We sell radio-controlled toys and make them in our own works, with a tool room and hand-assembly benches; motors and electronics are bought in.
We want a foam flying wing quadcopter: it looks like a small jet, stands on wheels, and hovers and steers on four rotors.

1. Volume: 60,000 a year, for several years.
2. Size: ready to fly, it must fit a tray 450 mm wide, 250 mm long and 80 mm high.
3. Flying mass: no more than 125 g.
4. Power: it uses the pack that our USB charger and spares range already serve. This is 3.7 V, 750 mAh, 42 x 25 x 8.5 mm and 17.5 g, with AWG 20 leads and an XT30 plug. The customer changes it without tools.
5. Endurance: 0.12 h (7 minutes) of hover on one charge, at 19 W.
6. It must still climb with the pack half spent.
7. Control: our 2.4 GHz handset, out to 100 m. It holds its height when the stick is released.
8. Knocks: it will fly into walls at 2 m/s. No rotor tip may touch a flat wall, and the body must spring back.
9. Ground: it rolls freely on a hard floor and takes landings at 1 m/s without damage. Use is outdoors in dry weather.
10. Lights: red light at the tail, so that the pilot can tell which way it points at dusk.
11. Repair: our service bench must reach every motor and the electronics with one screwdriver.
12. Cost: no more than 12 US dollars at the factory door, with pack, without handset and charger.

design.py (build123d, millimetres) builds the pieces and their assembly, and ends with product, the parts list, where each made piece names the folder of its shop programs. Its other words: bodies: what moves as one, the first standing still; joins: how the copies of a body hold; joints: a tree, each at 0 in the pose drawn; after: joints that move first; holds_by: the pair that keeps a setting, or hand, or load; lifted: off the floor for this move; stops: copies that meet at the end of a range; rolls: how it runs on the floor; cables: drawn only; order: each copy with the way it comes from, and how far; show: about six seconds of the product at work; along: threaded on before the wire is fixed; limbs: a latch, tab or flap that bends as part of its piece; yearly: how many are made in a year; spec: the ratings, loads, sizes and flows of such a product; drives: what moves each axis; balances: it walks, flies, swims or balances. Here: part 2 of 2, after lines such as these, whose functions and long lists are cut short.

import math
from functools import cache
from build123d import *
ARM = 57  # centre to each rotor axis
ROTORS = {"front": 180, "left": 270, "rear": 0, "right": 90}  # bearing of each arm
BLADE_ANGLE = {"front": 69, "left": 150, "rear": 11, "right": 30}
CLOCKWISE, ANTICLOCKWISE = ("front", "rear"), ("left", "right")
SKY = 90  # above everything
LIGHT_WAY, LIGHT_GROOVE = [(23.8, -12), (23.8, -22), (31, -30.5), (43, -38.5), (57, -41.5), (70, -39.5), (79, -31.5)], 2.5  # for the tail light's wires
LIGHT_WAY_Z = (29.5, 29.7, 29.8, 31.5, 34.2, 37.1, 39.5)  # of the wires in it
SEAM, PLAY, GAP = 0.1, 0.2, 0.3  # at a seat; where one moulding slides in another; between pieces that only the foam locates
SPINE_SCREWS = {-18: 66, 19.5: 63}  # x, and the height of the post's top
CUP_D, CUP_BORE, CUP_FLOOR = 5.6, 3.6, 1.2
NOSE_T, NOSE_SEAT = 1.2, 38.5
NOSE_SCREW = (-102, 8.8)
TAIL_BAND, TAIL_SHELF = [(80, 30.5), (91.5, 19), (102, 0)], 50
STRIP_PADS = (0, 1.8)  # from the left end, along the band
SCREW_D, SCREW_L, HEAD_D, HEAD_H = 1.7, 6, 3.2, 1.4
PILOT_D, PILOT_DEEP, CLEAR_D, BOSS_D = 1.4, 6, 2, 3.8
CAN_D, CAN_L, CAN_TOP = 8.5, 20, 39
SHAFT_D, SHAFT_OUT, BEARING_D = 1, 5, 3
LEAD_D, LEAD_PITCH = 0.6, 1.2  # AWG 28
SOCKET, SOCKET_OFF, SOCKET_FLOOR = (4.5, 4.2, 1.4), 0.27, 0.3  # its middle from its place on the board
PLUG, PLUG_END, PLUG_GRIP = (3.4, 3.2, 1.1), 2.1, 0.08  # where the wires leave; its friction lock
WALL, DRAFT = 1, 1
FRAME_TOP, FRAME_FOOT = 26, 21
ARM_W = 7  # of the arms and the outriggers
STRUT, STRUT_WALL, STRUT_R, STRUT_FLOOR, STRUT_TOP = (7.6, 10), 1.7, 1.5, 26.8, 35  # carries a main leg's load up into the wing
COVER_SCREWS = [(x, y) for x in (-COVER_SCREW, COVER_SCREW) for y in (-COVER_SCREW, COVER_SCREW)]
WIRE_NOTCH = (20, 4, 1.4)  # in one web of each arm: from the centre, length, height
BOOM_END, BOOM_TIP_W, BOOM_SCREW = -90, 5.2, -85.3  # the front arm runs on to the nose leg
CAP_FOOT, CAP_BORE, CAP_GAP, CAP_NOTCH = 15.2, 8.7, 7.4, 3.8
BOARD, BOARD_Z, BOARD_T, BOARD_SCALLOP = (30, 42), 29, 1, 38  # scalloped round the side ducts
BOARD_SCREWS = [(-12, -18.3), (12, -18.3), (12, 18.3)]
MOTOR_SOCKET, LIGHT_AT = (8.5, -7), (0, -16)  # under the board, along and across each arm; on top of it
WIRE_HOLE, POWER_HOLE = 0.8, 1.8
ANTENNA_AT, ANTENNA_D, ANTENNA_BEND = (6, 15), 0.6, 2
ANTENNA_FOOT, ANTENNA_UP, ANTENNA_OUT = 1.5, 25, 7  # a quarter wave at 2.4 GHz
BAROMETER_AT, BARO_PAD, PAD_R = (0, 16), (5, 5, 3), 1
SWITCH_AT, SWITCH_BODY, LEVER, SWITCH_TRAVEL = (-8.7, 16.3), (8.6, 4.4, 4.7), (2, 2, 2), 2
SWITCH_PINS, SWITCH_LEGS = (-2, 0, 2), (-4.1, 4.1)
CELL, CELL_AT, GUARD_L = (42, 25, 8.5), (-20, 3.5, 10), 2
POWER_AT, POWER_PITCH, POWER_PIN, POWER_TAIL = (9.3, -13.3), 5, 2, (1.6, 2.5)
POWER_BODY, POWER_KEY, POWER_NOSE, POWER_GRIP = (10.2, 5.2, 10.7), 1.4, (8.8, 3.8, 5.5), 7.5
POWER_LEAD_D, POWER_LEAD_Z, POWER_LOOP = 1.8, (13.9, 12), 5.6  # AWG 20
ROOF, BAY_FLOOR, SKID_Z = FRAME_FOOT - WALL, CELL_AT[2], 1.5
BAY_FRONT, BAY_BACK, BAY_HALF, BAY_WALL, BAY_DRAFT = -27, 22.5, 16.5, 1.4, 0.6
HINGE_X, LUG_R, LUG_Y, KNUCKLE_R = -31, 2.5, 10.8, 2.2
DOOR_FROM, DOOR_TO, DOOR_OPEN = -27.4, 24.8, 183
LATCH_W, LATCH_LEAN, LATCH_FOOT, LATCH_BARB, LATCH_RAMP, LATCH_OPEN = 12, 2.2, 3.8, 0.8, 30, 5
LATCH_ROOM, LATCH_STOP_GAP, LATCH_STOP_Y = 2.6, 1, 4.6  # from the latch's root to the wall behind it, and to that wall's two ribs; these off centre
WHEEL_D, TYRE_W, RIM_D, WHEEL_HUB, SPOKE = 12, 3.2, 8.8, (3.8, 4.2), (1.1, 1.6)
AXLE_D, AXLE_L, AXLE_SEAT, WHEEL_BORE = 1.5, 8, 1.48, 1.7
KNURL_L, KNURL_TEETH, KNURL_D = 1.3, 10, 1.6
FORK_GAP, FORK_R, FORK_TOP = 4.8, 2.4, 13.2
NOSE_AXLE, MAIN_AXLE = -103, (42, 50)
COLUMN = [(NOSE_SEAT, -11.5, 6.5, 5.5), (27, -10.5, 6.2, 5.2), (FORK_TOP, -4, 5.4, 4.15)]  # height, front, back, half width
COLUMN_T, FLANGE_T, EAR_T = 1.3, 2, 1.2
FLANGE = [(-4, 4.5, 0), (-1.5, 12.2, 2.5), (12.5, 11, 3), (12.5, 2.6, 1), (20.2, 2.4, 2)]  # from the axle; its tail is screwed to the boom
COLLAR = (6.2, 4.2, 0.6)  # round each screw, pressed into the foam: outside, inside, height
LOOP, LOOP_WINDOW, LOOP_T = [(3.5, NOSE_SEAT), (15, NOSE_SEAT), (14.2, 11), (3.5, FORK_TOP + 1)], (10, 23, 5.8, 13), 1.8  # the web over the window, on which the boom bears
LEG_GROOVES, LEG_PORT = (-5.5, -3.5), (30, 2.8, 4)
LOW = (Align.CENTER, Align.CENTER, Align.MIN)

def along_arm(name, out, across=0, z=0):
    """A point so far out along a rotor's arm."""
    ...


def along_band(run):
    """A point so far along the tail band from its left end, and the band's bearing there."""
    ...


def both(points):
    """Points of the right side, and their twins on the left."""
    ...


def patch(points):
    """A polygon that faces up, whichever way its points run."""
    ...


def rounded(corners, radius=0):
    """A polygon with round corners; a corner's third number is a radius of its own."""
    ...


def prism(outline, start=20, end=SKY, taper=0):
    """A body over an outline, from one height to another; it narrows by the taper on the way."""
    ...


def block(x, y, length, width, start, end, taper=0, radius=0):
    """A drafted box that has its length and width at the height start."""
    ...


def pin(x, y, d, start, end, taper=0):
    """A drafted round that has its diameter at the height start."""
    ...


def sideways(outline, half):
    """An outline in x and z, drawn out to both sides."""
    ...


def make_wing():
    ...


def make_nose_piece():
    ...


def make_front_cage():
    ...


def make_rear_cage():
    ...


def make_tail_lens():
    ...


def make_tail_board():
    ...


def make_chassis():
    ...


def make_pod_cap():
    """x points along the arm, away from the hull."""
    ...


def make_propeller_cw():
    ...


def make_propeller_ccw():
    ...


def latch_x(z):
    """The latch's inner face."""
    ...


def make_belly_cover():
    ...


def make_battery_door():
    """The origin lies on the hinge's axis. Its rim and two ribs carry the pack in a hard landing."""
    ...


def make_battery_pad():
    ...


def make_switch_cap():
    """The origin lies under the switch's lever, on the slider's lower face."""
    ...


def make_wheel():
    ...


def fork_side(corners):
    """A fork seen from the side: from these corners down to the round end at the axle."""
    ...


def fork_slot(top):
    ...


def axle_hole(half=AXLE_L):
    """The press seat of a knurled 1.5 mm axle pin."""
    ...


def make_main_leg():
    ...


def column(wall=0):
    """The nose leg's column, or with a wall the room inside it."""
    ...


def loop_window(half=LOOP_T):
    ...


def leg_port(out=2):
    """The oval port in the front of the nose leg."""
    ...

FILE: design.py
def make_nose_leg():
    ears = [(x - NOSE_AXLE, y) for x, y in both([NOSE_SCREW])]
    with BuildPart() as leg:
        add(column())
        add(sideways(fork_side([(3.6, FORK_TOP + 2), (-3, FORK_TOP + 2)]), AXLE_L) & block(0, 0, 20, AXLE_L + 0.1, FORK_TOP + 2, 0, DRAFT / 2))
        add(fork_slot(FORK_TOP), mode=Mode.SUBTRACT)
        add(sideways(patch(LOOP), LOOP_T) & block(0, 0, 50, LOOP_T + 0.2, NOSE_SEAT, 0, DRAFT / 2))
        add(loop_window(), mode=Mode.SUBTRACT)
        add(prism(rounded(both(FLANGE)), NOSE_SEAT - FLANGE_T, NOSE_SEAT))
        add(column(COLUMN_T), mode=Mode.SUBTRACT)
        for x, y in ears:
            add(pin(x, y, COLLAR[0], NOSE_SEAT, NOSE_SEAT + COLLAR[2]) - pin(x, y, COLLAR[1], NOSE_SEAT, SKY))
            add(pin(x, y, CUP_BORE, NOSE_SEAT - EAR_T, NOSE_SEAT - FLANGE_T), mode=Mode.SUBTRACT)
        add([block(x, side * (COLUMN[0][3] + 0.65), 0.9, 2, NOSE_SEAT - FLANGE_T, 20, -DRAFT) for x in LEG_GROOVES for side in (1, -1)], mode=Mode.SUBTRACT)
        add([leg_port(), axle_hole(), *(pin(x, y, CLEAR_D, NOSE_SEAT - FLANGE_T, NOSE_SEAT) for x, y in [*ears, (BOOM_SCREW - NOSE_AXLE, 0)])], mode=Mode.SUBTRACT)
    return leg.part


# Flight board and what it carries


def board_plan(grow=0):
    with BuildSketch() as plan:
        RectangleRounded(*(size + 2 * grow for size in BOARD), 2 + grow)
        with Locations((0, ARM), (0, -ARM)):
            Circle(BOARD_SCALLOP - grow, mode=Mode.SUBTRACT)
    return plan.sketch


def make_flight_board():
    with BuildPart() as board:
        with BuildSketch():
            add(board_plan())
            with Locations(*BOARD_SCREWS):
                Circle(CLEAR_D / 2, mode=Mode.SUBTRACT)
            with Locations(*[(SWITCH_AT[0] + x, SWITCH_AT[1]) for x in SWITCH_PINS], ANTENNA_AT):
                Circle(WIRE_HOLE / 2, mode=Mode.SUBTRACT)
            with Locations(POWER_AT), GridLocations(POWER_PITCH, 1, 2, 1):
                Circle(POWER_HOLE / 2, mode=Mode.SUBTRACT)
            with Locations(*[(SWITCH_AT[0] + x, SWITCH_AT[1]) for x in SWITCH_LEGS]):
                Circle(0.75, mode=Mode.SUBTRACT)
        extrude(amount=BOARD_T)
    return board.part


def make_antenna():
    with BuildPart() as antenna:
        with BuildLine(Plane.YZ):
            FilletPolyline((0, -ANTENNA_FOOT), (0, ANTENNA_UP), (-ANTENNA_OUT, ANTENNA_UP), radius=ANTENNA_BEND)
        with BuildSketch(Plane.XY.offset(-ANTENNA_FOOT)):
            Circle(ANTENNA_D / 2)
        sweep()
    return antenna.part


def make_barometer_pad():
    with BuildPart() as pad:
        add(block(0, 0, *BARO_PAD[:2], 0, BARO_PAD[2], radius=PAD_R))
    return pad.part


# Bought parts


def make_motor_can():
    with BuildPart() as can:
        add(pin(0, 0, CAN_D, 0, -CAN_L))
        fillet(edges().group_by(Axis.Z)[-1], 0.4)
        add(pin(0, 0, BEARING_D, 0, 0.5))
        add(pin(0, 0, CAN_D - 1, -CAN_L, 0.4 - CAN_L), mode=Mode.SUBTRACT)  # the brush cap lies inside the rim
        add(pin(0, 0, SHAFT_D + 0.06, 0.5, 2 - CAN_L), mode=Mode.SUBTRACT)
    return can.part


def make_motor_shaft():
    with BuildPart() as shaft:
        add(pin(0, 0, SHAFT_D, SHAFT_OUT, 3 - CAN_L))
        chamfer(edges().group_by(Axis.Z)[-1], 0.1)
    return shaft.part


def make_switch_body():
    with BuildPart() as body:
        Box(*SWITCH_BODY, align=LOW)
        add(block(0, 0, LEVER[0] + SWITCH_TRAVEL + 0.2, LEVER[1] + 0.2, SWITCH_BODY[2], SWITCH_BODY[2] - 1), mode=Mode.SUBTRACT)
        add([block(x, 0, 0.6, 0.4, 0, -2) for x in SWITCH_PINS] + [block(x, 0, 0.3, 1.1, 0, -2) for x in SWITCH_LEGS])
    return body.part


def make_switch_lever():
    with BuildPart() as lever:
        add(block(0, 0, *LEVER[:2], SWITCH_BODY[2] - 0.95, SWITCH_BODY[2] + LEVER[2]))
    return lever.part


def make_cell():
    with BuildPart() as cell:
        add(block((CELL[0] + GUARD_L) / 2, 0, CELL[0] - GUARD_L, CELL[1], 0, CELL[2]))
        fillet(edges().filter_by(Axis.X), 1.5)
    return cell.part


def make_cell_guard():
    with BuildPart() as guard:
        add(block(GUARD_L / 2, 0, GUARD_L, CELL[1] - 4, 1, CELL[2] - 0.3))
    return guard.part


def keyed(length, width, start, end):
    """An XT30's section: two corners of the minus end are cut off."""
    with BuildSketch() as section:
        Rectangle(length, width)
        chamfer(vertices().group_by(Axis.X)[0], POWER_KEY * width / POWER_BODY[1])
    return prism(section.sketch, start, end)


def power_pins(d, start, end):
    return [pin(side * POWER_PITCH / 2, 0, d, start, end) for side in (1, -1)]


def make_battery_socket():
    """The origin lies on the board, between the pins."""
    mouth, floor = POWER_BODY[2], POWER_BODY[2] - POWER_NOSE[2]
    with BuildPart() as socket:
        add(keyed(*POWER_BODY[:2], 0, mouth))
        add(keyed(*POWER_NOSE[:2], floor, mouth), mode=Mode.SUBTRACT)
        chamfer(faces().sort_by(Axis.Z)[-1].inner_wires()[0].edges(), GAP)
        add(power_pins(POWER_PIN, floor, mouth - 1) + power_pins(POWER_TAIL[0], 0, -POWER_TAIL[1]))
    return socket.part


def make_battery_plug():
    """The origin is that of its socket."""
    mouth, floor = POWER_BODY[2], POWER_BODY[2] - POWER_NOSE[2]
    with BuildPart() as plug:
        add(keyed(*(size - SEAM for size in POWER_NOSE[:2]), floor + SEAM, mouth))
        chamfer(faces().sort_by(Axis.Z)[0].edges(), GAP)
        add(keyed(*POWER_BODY[:2], mouth, mouth + POWER_GRIP))
        add(power_pins(POWER_PIN - 0.01, floor, mouth), mode=Mode.SUBTRACT)  # the pins are slit and spring in these
    return plug.part


def make_lead_socket():
    """The origin lies on the board, and the wires leave along x."""
    with BuildPart() as socket:
        add(block(SOCKET_OFF, 0, *SOCKET[:2], 0, SOCKET[2]))
        add(block(PLUG_END - PLUG[0] / 2, 0, *PLUG[:2], SOCKET_FLOOR, SOCKET[2]), mode=Mode.SUBTRACT)
        add(block(PLUG_END, 0, 2, LEAD_PITCH + LEAD_D + PLAY, SOCKET_FLOOR, SOCKET[2]), mode=Mode.SUBTRACT)
    return socket.part


def make_lead_plug():
    with BuildPart() as plug:
        add(block(PLUG_END - PLUG[0] / 2, 0, *(size + PLUG_GRIP for size in PLUG[:2]), SOCKET_FLOOR, SOCKET_FLOOR + PLUG[2]))
        chamfer(faces().sort_by(Axis.Z)[0].edges(), PLAY)
    return plug.part


def make_screw():
    with BuildPart() as screw:
        with BuildSketch(Plane.XZ):
            Polygon((0, -SCREW_L), (0.15, -SCREW_L), (SCREW_D / 2, 1.4 - SCREW_L), (SCREW_D / 2, 0), (HEAD_D / 2, 0), (HEAD_D / 2, 0.8), (1.1, HEAD_H), (0, HEAD_H), align=None)
        revolve(axis=Axis.Z)
        add([block(0, 0, *size, HEAD_H, HEAD_H - 0.7) for size in ((1.7, 0.4), (0.4, 1.7))], mode=Mode.SUBTRACT)
    return screw.part


def make_axle_pin():
    with BuildPart() as axle:
        Cylinder(AXLE_D / 2, AXLE_L, align=LOW)
        chamfer(edges().filter_by(GeomType.CIRCLE), 0.15)
        with BuildSketch(Plane.XY.offset(AXLE_L - 0.2)):  # straight knurl, raised on the end that goes in last
            with PolarLocations(KNURL_D / 2 - 0.15, KNURL_TEETH, 18):
                RegularPolygon(0.15, 4)
        extrude(amount=-KNURL_L)
    return axle.part


# Leads

UP, DOWN, AFT = (0, 0, 1), (0, 0, -1), (1, 0, 0)
CHANNEL_Z = 23.2  # leads run at this height under the chassis plate
WIRE_Z = SOCKET_FLOOR + PLUG[2] / 2  # and leave a plug so far from the board


def lead(d, finish, *way):
    return {"d": d, "finish": finish, "through": [["airframe", list(point), list(heading)] for point, heading in way]}


def motor_lead(name, side):
    """From the brush cap, through the pod cap's notch, along the arm's channel, through the web and up to its plug."""
    inward, close, (out, across) = along_arm(name, -1), side * (LEAD_D / 2 + 0.1), MOTOR_SOCKET
    colour = (("red", "blue") if name in CLOCKWISE else ("white", "black"))[side > 0]
    pole, notch_z = across + side * LEAD_PITCH / 2, FRAME_FOOT + WIRE_NOTCH[2] / 2
    return lead(
        LEAD_D,
        f"{colour} pvc",
        (along_arm(name, ARM, close, CAN_TOP - CAN_L + 0.4), DOWN),
        (along_arm(name, ARM - 2.6, close, CAP_FOOT + WALL + 0.6), inward),
        (along_arm(name, ARM - 7.5, close, 20), along_arm(name, -1, 0, 1.4)),
        (along_arm(name, ARM - 12, close, CHANNEL_Z - 0.4), along_arm(name, -1, 0, 0.15)),
        (along_arm(name, 30, close, CHANNEL_Z), inward),
        (along_arm(name, WIRE_NOTCH[0] + 4, close, notch_z + 0.3), along_arm(name, -1, -0.2, -0.15)),
        (along_arm(name, WIRE_NOTCH[0] - 1.2 * close, (WALL - ARM_W) / 2, notch_z), along_arm(name, -0.7, -1)),
        (along_arm(name, out + 8.6, pole + 0.7, notch_z + 0.4), along_arm(name, -1, -0.6, 0.4)),
        (along_arm(name, out + PLUG_END + 4, pole, FRAME_TOP - 0.6), along_arm(name, -0.25, 0, 1)),
        (along_arm(name, out + PLUG_END, pole, BOARD_Z - WIRE_Z), inward),
    )


def battery_lead(k):
    """From the pack's protection board, round the fence and aft to its plug."""
    (x, y), z, front = POWER_AT, POWER_LEAD_Z[k], CELL_AT[0]
    angles = [math.radians(degrees) for degrees in range(0, 181, 45)]
    turn = [((front - POWER_LOOP * math.sin(a), y + POWER_LOOP * (1 + math.cos(a)), z), (-math.cos(a), -math.sin(a), 0)) for a in angles]
    return lead(POWER_LEAD_D, ("red silicone", "black silicone")[k], *turn, ((x - POWER_BODY[0] / 2, y, z), AFT))


def light_lead(k):
    """From its plug, through a loop in the chamber that lets the wing lift off, along the belly's groove and up into the tail light."""
    (x, y), (end_x, end_y, _), off = LIGHT_AT, along_band(STRIP_PADS[k]), (k - 0.5) * LEAD_PITCH
    groove = [Vector(*point, z + off * 0.6) for point, z in zip(LIGHT_WAY, LIGHT_WAY_Z)]
    along = [(tuple(point), tuple((after - before).normalized())) for before, point, after in zip(groove, groove[1:], groove[2:])]
    return lead(
        LEAD_D,
        ("red pvc", "black pvc")[k],
        ((x + PLUG_END, y + off, BOARD_Z + BOARD_T + WIRE_Z), AFT),
        ((x + 6, y + 1 + off, 35), (0, 0.3, 1)),
        ((x + 5 + off, y + 4, 47), (-0.2, 0.3, 1)),
        ((x + 3 + off, y + 11, 52), (0, 1, 0)),
        ((x + 3 + off, y + 17, 44), DOWN),
        ((x + 8 + off, y + 14, 35.5), (1, -0.7, -0.3)),
        ((19.5, -7.5 + off, 33.5), (1, -0.5, -0.3)),
        (tuple(groove[0]), (0, -1, -0.1)),
        *along,
        ((end_x - 2.2, end_y - 2.2, groove[-1].Z - 0.2), (1, 0.9, 0.3)),
        ((end_x, end_y, 43), UP),
        ((end_x, end_y, TAIL_SHELF), UP),
    )


AXLES = {"nose wheel": (NOSE_AXLE, 0), "left wheel": (MAIN_AXLE[0], -MAIN_AXLE[1]), "right wheel": MAIN_AXLE}
DOOR_PIN_Y = BAY_HALF + BAY_WALL - SEAM - AXLE_L  # its inner end
LEVER_AT = (SWITCH_AT[0] - SWITCH_TRAVEL / 2, SWITCH_AT[1])  # switched on

if __name__ == "__main__":
    can, shaft, cap, wheel, axle, main_leg, screw = make_motor_can(), make_motor_shaft(), make_pod_cap(), make_wheel(), make_axle_pin(), make_main_leg(), make_screw()
    propeller_cw, propeller_ccw, socket, plug = make_propeller_cw(), make_propeller_ccw(), make_lead_socket(), make_lead_plug()
    OVER = (180, 0, 0)
    assembly = Compound(children=[
        Location((0, 0, 0)) * make_chassis(),  # Chassis-1
        Location((0, 0, 0)) * make_wing(),  # Wing-1
        Location((0, 0, 0)) * make_nose_piece(),  # Nose piece-1
        Location((0, 0, 0)) * make_front_cage(),  # Front cage-1
        Location((0, 0, 0)) * make_rear_cage(),  # Rear cage-1
        Location((0, 0, TAIL_SHELF)) * make_tail_lens(),  # Tail lens-1
        Location((0, 0, TAIL_SHELF)) * make_tail_board(),  # Tail light board-1
        *[Location(along_arm(name, ARM, 0, CAN_TOP)) * can for name in CLOCKWISE],  # Motor CW
        *[Location(along_arm(name, ARM, 0, CAN_TOP)) * shaft for name in CLOCKWISE],  # Motor shaft CW
        *[Location(along_arm(name, ARM, 0, CAN_TOP)) * can for name in ANTICLOCKWISE],  # Motor CCW
        *[Location(along_arm(name, ARM, 0, CAN_TOP)) * shaft for name in ANTICLOCKWISE],  # Motor shaft CCW
        *[Location(along_arm(name, ARM), (0, 0, BLADE_ANGLE[name])) * propeller_cw for name in CLOCKWISE],  # Propeller CW
        *[Location(along_arm(name, ARM), (0, 0, BLADE_ANGLE[name])) * propeller_ccw for name in ANTICLOCKWISE],  # Propeller CCW
        *[Location(along_arm(name, ARM), (0, 0, bearing)) * cap for name, bearing in ROTORS.items()],  # Pod cap
        Location((0, 0, BOARD_Z)) * make_flight_board(),  # Flight board-1
        Location((*ANTENNA_AT, BOARD_Z + BOARD_T)) * make_antenna(),  # Antenna-1
        Location((*BAROMETER_AT, BOARD_Z + BOARD_T)) * make_barometer_pad(),  # Barometer pad-1
        Location((*LIGHT_AT, BOARD_Z + BOARD_T)) * socket,  # Light socket-1
        Location((*LIGHT_AT, BOARD_Z + BOARD_T)) * plug,  # Light plug-1
        *[Location(along_arm(name, *MOTOR_SOCKET, BOARD_Z), (180, 0, -bearing)) * socket for name, bearing in ROTORS.items()],  # Motor socket
        *[Location(along_arm(name, *MOTOR_SOCKET, BOARD_Z), (180, 0, -bearing)) * plug for name, bearing in ROTORS.items()],  # Motor plug
        Location((*SWITCH_AT, BOARD_Z), OVER) * make_switch_body(),  # Power switch-1
        Location((*LEVER_AT, BOARD_Z), OVER) * make_switch_lever(),  # Switch lever-1
        Location((*LEVER_AT, FRAME_FOOT + PLAY)) * make_switch_cap(),  # Switch cap-1
        Location((0, 0, 0)) * make_belly_cover(),  # Belly cover-1
        Location((HINGE_X, 0, BAY_FLOOR)) * make_battery_door(),  # Battery door-1
        *[Location((HINGE_X, side * DOOR_PIN_Y, BAY_FLOOR), (-90 * side, 0, 0)) * axle for side in (1, -1)],  # Door pin
        Location((CELL_AT[0] + CELL[0] / 2, CELL_AT[1], ROOF), OVER) * make_battery_pad(),  # Battery pad-1
        Location(CELL_AT) * make_cell(),  # Battery cell-1
        Location(CELL_AT) * make_cell_guard(),  # Cell protection-1
        Location((*POWER_AT, BOARD_Z), OVER) * make_battery_socket(),  # Battery socket-1
        Location((*POWER_AT, BOARD_Z), OVER) * make_battery_plug(),  # Battery plug-1
        Location((NOSE_AXLE, 0, 0)) * make_nose_leg(),  # Nose leg-1
        *[Location((x, y, 0)) * main_leg for x, y in both([MAIN_AXLE])[::-1]],  # Main leg
        *[Location((x, y, WHEEL_D / 2), (90, 0, 0)) * wheel for x, y in AXLES.values()],  # Wheel
        *[Location((x, y + AXLE_L / 2, WHEEL_D / 2), (90, 0, 0)) * axle for x, y in AXLES.values()],  # Axle pin
        *[Location((x, y, BOARD_Z + BOARD_T)) * screw for x, y in BOARD_SCREWS],  # Board screw
        *[Location((x, y, STRUT_FLOOR)) * screw for x, y in both([MAIN_AXLE])],  # Leg screw
        *[Location((x, y, FRAME_FOOT - WALL), OVER) * screw for x, y in COVER_SCREWS],  # Cover screw
        *[Location((x, 0, top + CUP_FLOOR)) * screw for x, top in SPINE_SCREWS.items()],  # Spine screw
        *[Location((x, y, NOSE_SEAT - EAR_T), OVER) * screw for x, y in both([NOSE_SCREW])],  # Nose screw
        Location((BOOM_SCREW, 0, NOSE_SEAT)) * screw,  # Boom screw-1
    ])


def copies(piece, count):
    return [f"{piece}-{k + 1}" for k in range(count)]


def put(names, way, travel):
    return {"put": [names] if isinstance(names, str) else names, "from": list(way), "travel": travel}


def moulded(folder, material="ABS", finish="black plastic"):
    return {"folder": folder, "material": material, "finish": finish}


def wheeled(leg, k):
    """A leg with its wheel and pin, built aside."""
    return {"group": leg, "steps": [{"put": [leg]}, put(f"Wheel-{k}", DOWN, 15), put(f"Axle pin-{k}", (0, -1, 0), 12)]}


SCREW = {"bought": f"TAPPING {SCREW_D}x{SCREW_L}"}
MOTOR = "coreless motor 8.5 x 20, shaft 1, 3.7 V, 2.2 A, 46000 rpm, "
SWITCH = "miniature power slide switch, changeover, 2 mm pitch, short pins and lever, 12 V 0.3 A"
BATTERY = "lithium polymer pack 852540, 3.7 V, 750 mAh, 30 C, with protection board, thermistor and AWG 20 leads"
LEAD_SOCKET = {"bought": "two-pin header, 1.2 mm pitch, 3 A, Molex Pico-EZmate 78171-0002", "material": "LCP, gilded pins", "finish": "black plastic", "grams": 0.04}
LEAD_PLUG = {"bought": "keyed two-pin crimp plug, 1.2 mm pitch, 3 A, Molex Pico-EZmate 78172-0002", "material": "LCP, gilded contacts", "finish": "white plastic", "grams": 0.03}
KNURLED_PIN = {"bought": f"axle pin {AXLE_D} x {AXLE_L}, knurled at one end", "material": "steel, nickel plated", "finish": "nickel", "grams": 0.11}
SOCKETS = ["Battery socket-1", "Light socket-1", *copies("Motor socket", 4)]
DRIVES = {name: (f"Motor {hand}-{k + 1}", f"Motor shaft {hand}-{k + 1}", f"Propeller {hand}-{k + 1}") for hand, names in (("CW", CLOCKWISE), ("CCW", ANTICLOCKWISE)) for k, name in enumerate(names)}

product = {
    "name": "Foam flying wing quadcopter, toy drone",
    "yearly": 60000,
    "pieces": {
        "Wing": moulded("wing", "foam", "#94a3b8 plastic"),  # solid EPP bead foam of 30 g/l, 12 g
        "Nose piece": moulded("nose_piece"),
        "Front cage": moulded("front_cage"),
        "Rear cage": moulded("rear_cage"),
        "Tail lens": moulded("tail_lens", "PC", "#6e2340 translucent plastic"),
        "Chassis": moulded("chassis"),
        "Pod cap": moulded("pod_cap"),
        "Propeller CW": moulded("propeller_cw", "PP"),
        "Propeller CCW": moulded("propeller_ccw", "PP"),
        "Belly cover": moulded("belly_cover"),
        "Switch cap": moulded("switch_cap"),
        "Battery door": moulded("battery_door"),
        "Nose leg": moulded("nose_leg"),
        "Main leg": moulded("main_leg"),
        "Wheel": moulded("wheel", "acetal (POM)"),
        "Flight board": {"folder": "flight_board", "material": "FR4", "finish": "black"},
        "Tail light board": {"folder": "tail_board", "material": "FR4", "finish": "white"},
        "Antenna": {"folder": "antenna", "material": "copper", "finish": "copper"},
        "Barometer pad": {"folder": "barometer_pad", "material": "foam", "finish": "black foam"},
        "Battery pad": {"folder": "battery_pad", "material": "foam", "finish": "black foam"},
        "Motor CW": {"bought": MOTOR + "red and blue leads", "material": "steel, nickel plated", "finish": "nickel", "grams": 5.47},
        "Motor shaft CW": {"bought": MOTOR + "red and blue leads", "material": "stainless steel", "finish": "steel", "grams": 0.18},
        "Motor CCW": {"bought": MOTOR + "white and black leads", "material": "steel, nickel plated", "finish": "nickel", "grams": 5.47},
        "Motor shaft CCW": {"bought": MOTOR + "white and black leads", "material": "stainless steel", "finish": "steel", "grams": 0.18},
        "Power switch": {"bought": SWITCH, "material": "zinc steel", "finish": "zinc steel", "grams": 0.37},
        "Switch lever": {"bought": SWITCH, "material": "pom", "finish": "black plastic", "grams": 0.04},
        "Battery cell": {"bought": BATTERY, "material": "foil pouch, lithium polymer", "finish": "silver foil", "grams": 17},
        "Cell protection": {"bought": BATTERY, "material": "circuit board under polyimide tape", "finish": "yellow tape", "grams": 0.5},
        "Battery plug": {"bought": "keyed right-angle plug XT30, female, 15 A, 30 A for a minute, on the pack's leads", "material": "nylon, gilded brass contacts", "finish": "yellow plastic", "grams": 1.0},
        "Battery socket": {"bought": "keyed board socket Amass XT30UPB-M, 15 A, 30 A for a minute", "material": "nylon, gilded brass pins", "finish": "yellow plastic", "grams": 0.8},
        "Motor socket": LEAD_SOCKET,
        "Motor plug": LEAD_PLUG,
        "Light socket": LEAD_SOCKET,
        "Light plug": LEAD_PLUG,
        "Axle pin": KNURLED_PIN,
        "Door pin": KNURLED_PIN,
        "Board screw": SCREW,
        "Leg screw": SCREW,
        "Cover screw": SCREW,
        "Spine screw": {**SCREW, "finish": "blackened steel"},
        "Nose screw": SCREW,
        "Boom screw": SCREW,
    },
    "bodies": {
        "airframe": ["Chassis-1"],
        **{f"{name} rotor": list(parts[1:]) for name, parts in DRIVES.items()},
        **{name: [f"Wheel-{k + 1}"] for k, name in enumerate(AXLES)},
        "switch": ["Switch lever-1", "Switch cap-1"],
        "door": ["Battery door-1"],
    },
    "joins": [
        *[[motor, "Chassis-1", "press"] for motor, _, _ in DRIVES.values()],  # the pod's fingers spring open on the can
        *[[propeller, spindle, "press"] for _, spindle, propeller in DRIVES.values()],
        *[[name, "Chassis-1", "snap"] for name in copies("Pod cap", 4)],
        *[[name, leg, "press"] for name, leg in zip(copies("Axle pin", 3), ["Nose leg-1", *copies("Main leg", 2)])],
        *[[name, "Belly cover-1", "press"] for name in copies("Door pin", 2)],
        ["Nose piece-1", "Wing-1", "glue"],
        ["Rear cage-1", "Wing-1", "glue"],  # all glue on the wing is a contact cement for polyolefin foam
        ["Front cage-1", "Wing-1", "glue"],  # under its rim, which only thin ribs join to the screwed spine
        ["Tail light board-1", "Wing-1", "glue"],
        ["Tail lens-1", "Wing-1", "glue"],
        ["Power switch-1", "Flight board-1", "solder"],
        ["Antenna-1", "Flight board-1", "solder"],
        ["Barometer pad-1", "Flight board-1", "glue"],  # open-celled, sticky round its rim only, and squeezed over the sensor
        *[[name, "Flight board-1", "solder"] for name in SOCKETS],
        *[[name.replace("socket", "plug"), name, "press"] for name in SOCKETS],
        ["Battery pad-1", "Belly cover-1", "glue"],  # self-adhesive
        ["Cell protection-1", "Battery cell-1", "solder"],
    ],
    "joints": [
        *[{"name": f"{name} rotor", "type": "hinge", "on": "airframe", "moves": f"{name} rotor", "at": along_arm(name, ARM, 0, CAN_TOP), "axis": DOWN if name in CLOCKWISE else UP} for name in ROTORS],
        *[{"name": name, "type": "hinge", "on": "airframe", "moves": name, "at": (x, y, WHEEL_D / 2), "axis": (0, -1, 0)} for name, (x, y) in AXLES.items()],
        {"name": "power switch", "type": "slide", "on": "airframe", "moves": "switch", "at": (*LEVER_AT, BOARD_Z - SWITCH_BODY[2]), "axis": AFT, "range": [0, SWITCH_TRAVEL]},
        {"name": "battery door", "type": "hinge", "on": "airframe", "moves": "door", "at": (HINGE_X, 0, BAY_FLOOR), "axis": (0, 1, 0), "range": [0, DOOR_OPEN], "after": {"latch": LATCH_OPEN}, "holds_by": ["Battery door-1", "Belly cover-1"], "lifted": True},
    ],
    "limbs": [{"name": "latch", "of": "Belly cover-1", "box": [[DOOR_TO - WALL, -LATCH_W / 2 - GAP, SKID_Z], [latch_x(ROOF) + WALL + LATCH_STOP_GAP / 2, LATCH_W / 2 + GAP, ROOF - SEAM]], "at": (latch_x(ROOF) + WALL / 2, 0, ROOF), "axis": (0, -1, 0), "range": [0, LATCH_OPEN]}],
    "stops": [
        *[{"joint": "power switch", "at": at, "between": ["Switch lever-1", "Power switch-1"]} for at in (0, SWITCH_TRAVEL)],
        {"joint": "battery door", "at": 0, "between": ["Battery door-1", "Belly cover-1"]},
        {"joint": "battery door", "at": DOOR_OPEN, "between": ["Battery door-1", "Pod cap-1"]},
    ],
    "drives": [{"joint": f"{name} rotor", "by": list(parts[:2]), "rated": 0.0016, "peak": 0.004, "speed": 29500 * 6} for name, parts in DRIVES.items()],
    "balances": True,
    "rolls": {"along": [-1, 0, 0], "wheels": [[name, f"Wheel-{k + 1}"] for k, name in enumerate(AXLES)]},
    # Rails. BATT: 3.7 V, 6 A in hover and 10 A for seconds, from the pack (22 A) by its AWG 20 pair and the XT30 (15 A) to J1.
    #   VBAT: BATT behind the main MOSFET Q6 (35 A), for the motors. VSW: BATT behind the power switch, 70 mA. +3V0: 50 mA from U4, for the chips.
    # Motors, between VBAT and a low-side MOSFET with a 20 mohm shunt: front Q1 at J2, left Q2 at J3, rear Q3 at J4, right Q4 at J5, each by its own pair and plug (3 A).
    #   From the shunts the controller holds each motor to 2.6 A for 3 s and 2.2 A after that, and stops all four if one is blocked; its firmware is left out
    # Sensors: gyroscope and accelerometer U2 and barometer U5 on the I2C bus of the controller U1, which also reads the cell; radio U3 with the wire antenna at J7.
    # Lights, 50 mA: Q5 switches the white and green LEDs on the board, and the tail strip by the pair on the plug at J6.
    #   Spots of glue hold that pair in the wing's groove, and the motors' pairs in the arms
    # Stop: the power switch cuts the controller and shuts Q6, which takes the supply from all four motors. There are no brakes or encoders.
    "cables": [*[motor_lead(name, side) for name in ROTORS for side in (1, -1)], *[pair(k) for pair in (battery_lead, light_lead) for k in (0, 1)]],
    # Every lead comes with its plug. With the spine and nose screws out, the wing lifts off the propellers; with the belly cover off, a motor unplugs from below.
    "order": [
        {"put": ["Chassis-1"]},
        {"group": "board", "steps": [{"put": ["Flight board-1"]}, put(copies("Motor socket", 4), DOWN, 10), put("Battery socket-1", DOWN, 10), put(["Power switch-1", "Switch lever-1"], DOWN, 10), put(["Antenna-1", "Light socket-1"], UP, 10), put("Barometer pad-1", UP, 10)]},
        put("@board", UP, 50),
        put(copies("Board screw", 3), UP, 15),
        *[put(list(parts[:2]), DOWN, 30) for parts in DRIVES.values()],
        put(copies("Pod cap", 4), DOWN, 15),
        put(copies("Motor plug", 4), DOWN, 12),
        put("Switch cap-1", DOWN, 12),
        *[step for k, leg in enumerate(copies("Main leg", 2)) for step in (wheeled(leg, k + 2), put(f"@{leg}", DOWN, 15))],
        put(copies("Leg screw", 2), UP, 15),
        wheeled("Nose leg-1", 1),
        put("@Nose leg-1", (-1, 0, 0), 15),
        put("Boom screw-1", UP, 15),
        {"group": "belly", "steps": [{"put": ["Belly cover-1"]}, put("Battery pad-1", DOWN, 20)]},
        put("@belly", DOWN, 25),
        put(copies("Cover screw", 4), DOWN, 20),
        put([parts[2] for parts in DRIVES.values()], UP, 15),
        {"group": "wing", "steps": [{"put": ["Wing-1"]}, put("Tail light board-1", UP, 15), put("Tail lens-1", UP, 15), put("Rear cage-1", UP, 25), put("Front cage-1", UP, 30), put("Nose piece-1", UP, 25)]},
        put("Light plug-1", UP, 5),  # on its loop, with the wing held beside the chassis
        put("@wing", UP, 50),
        put(copies("Spine screw", 2), UP, 15),
        put(copies("Nose screw", 2), DOWN, 20),
        put("Battery plug-1", DOWN, 20),
        put(["Battery cell-1", "Cell protection-1"], DOWN, 20),
        {"put": ["Battery door-1"], "path": [[-LATCH_BARB, 0, 0], [0, 0, -15]]},
        *[put(f"Door pin-{k + 1}", (0, side, 0), 12) for k, side in enumerate((1, -1))],
    ],
    "show": [
        {"light": True, "seconds": 0.5},
        {"move": {f"{name} rotor": 720 for name in ROTORS}, "seconds": 1.5},
        {"move": {**{f"{name} rotor": 5040 for name in ROTORS}, "roll": 250}, "seconds": 4, "steady": True},
    ],
    "spec": {"grams": 110, "size": [223, 400, 71], "volts": 3.7, "watts": 19, "run_hours": 0.12, "use": "toy, outdoor"},
}
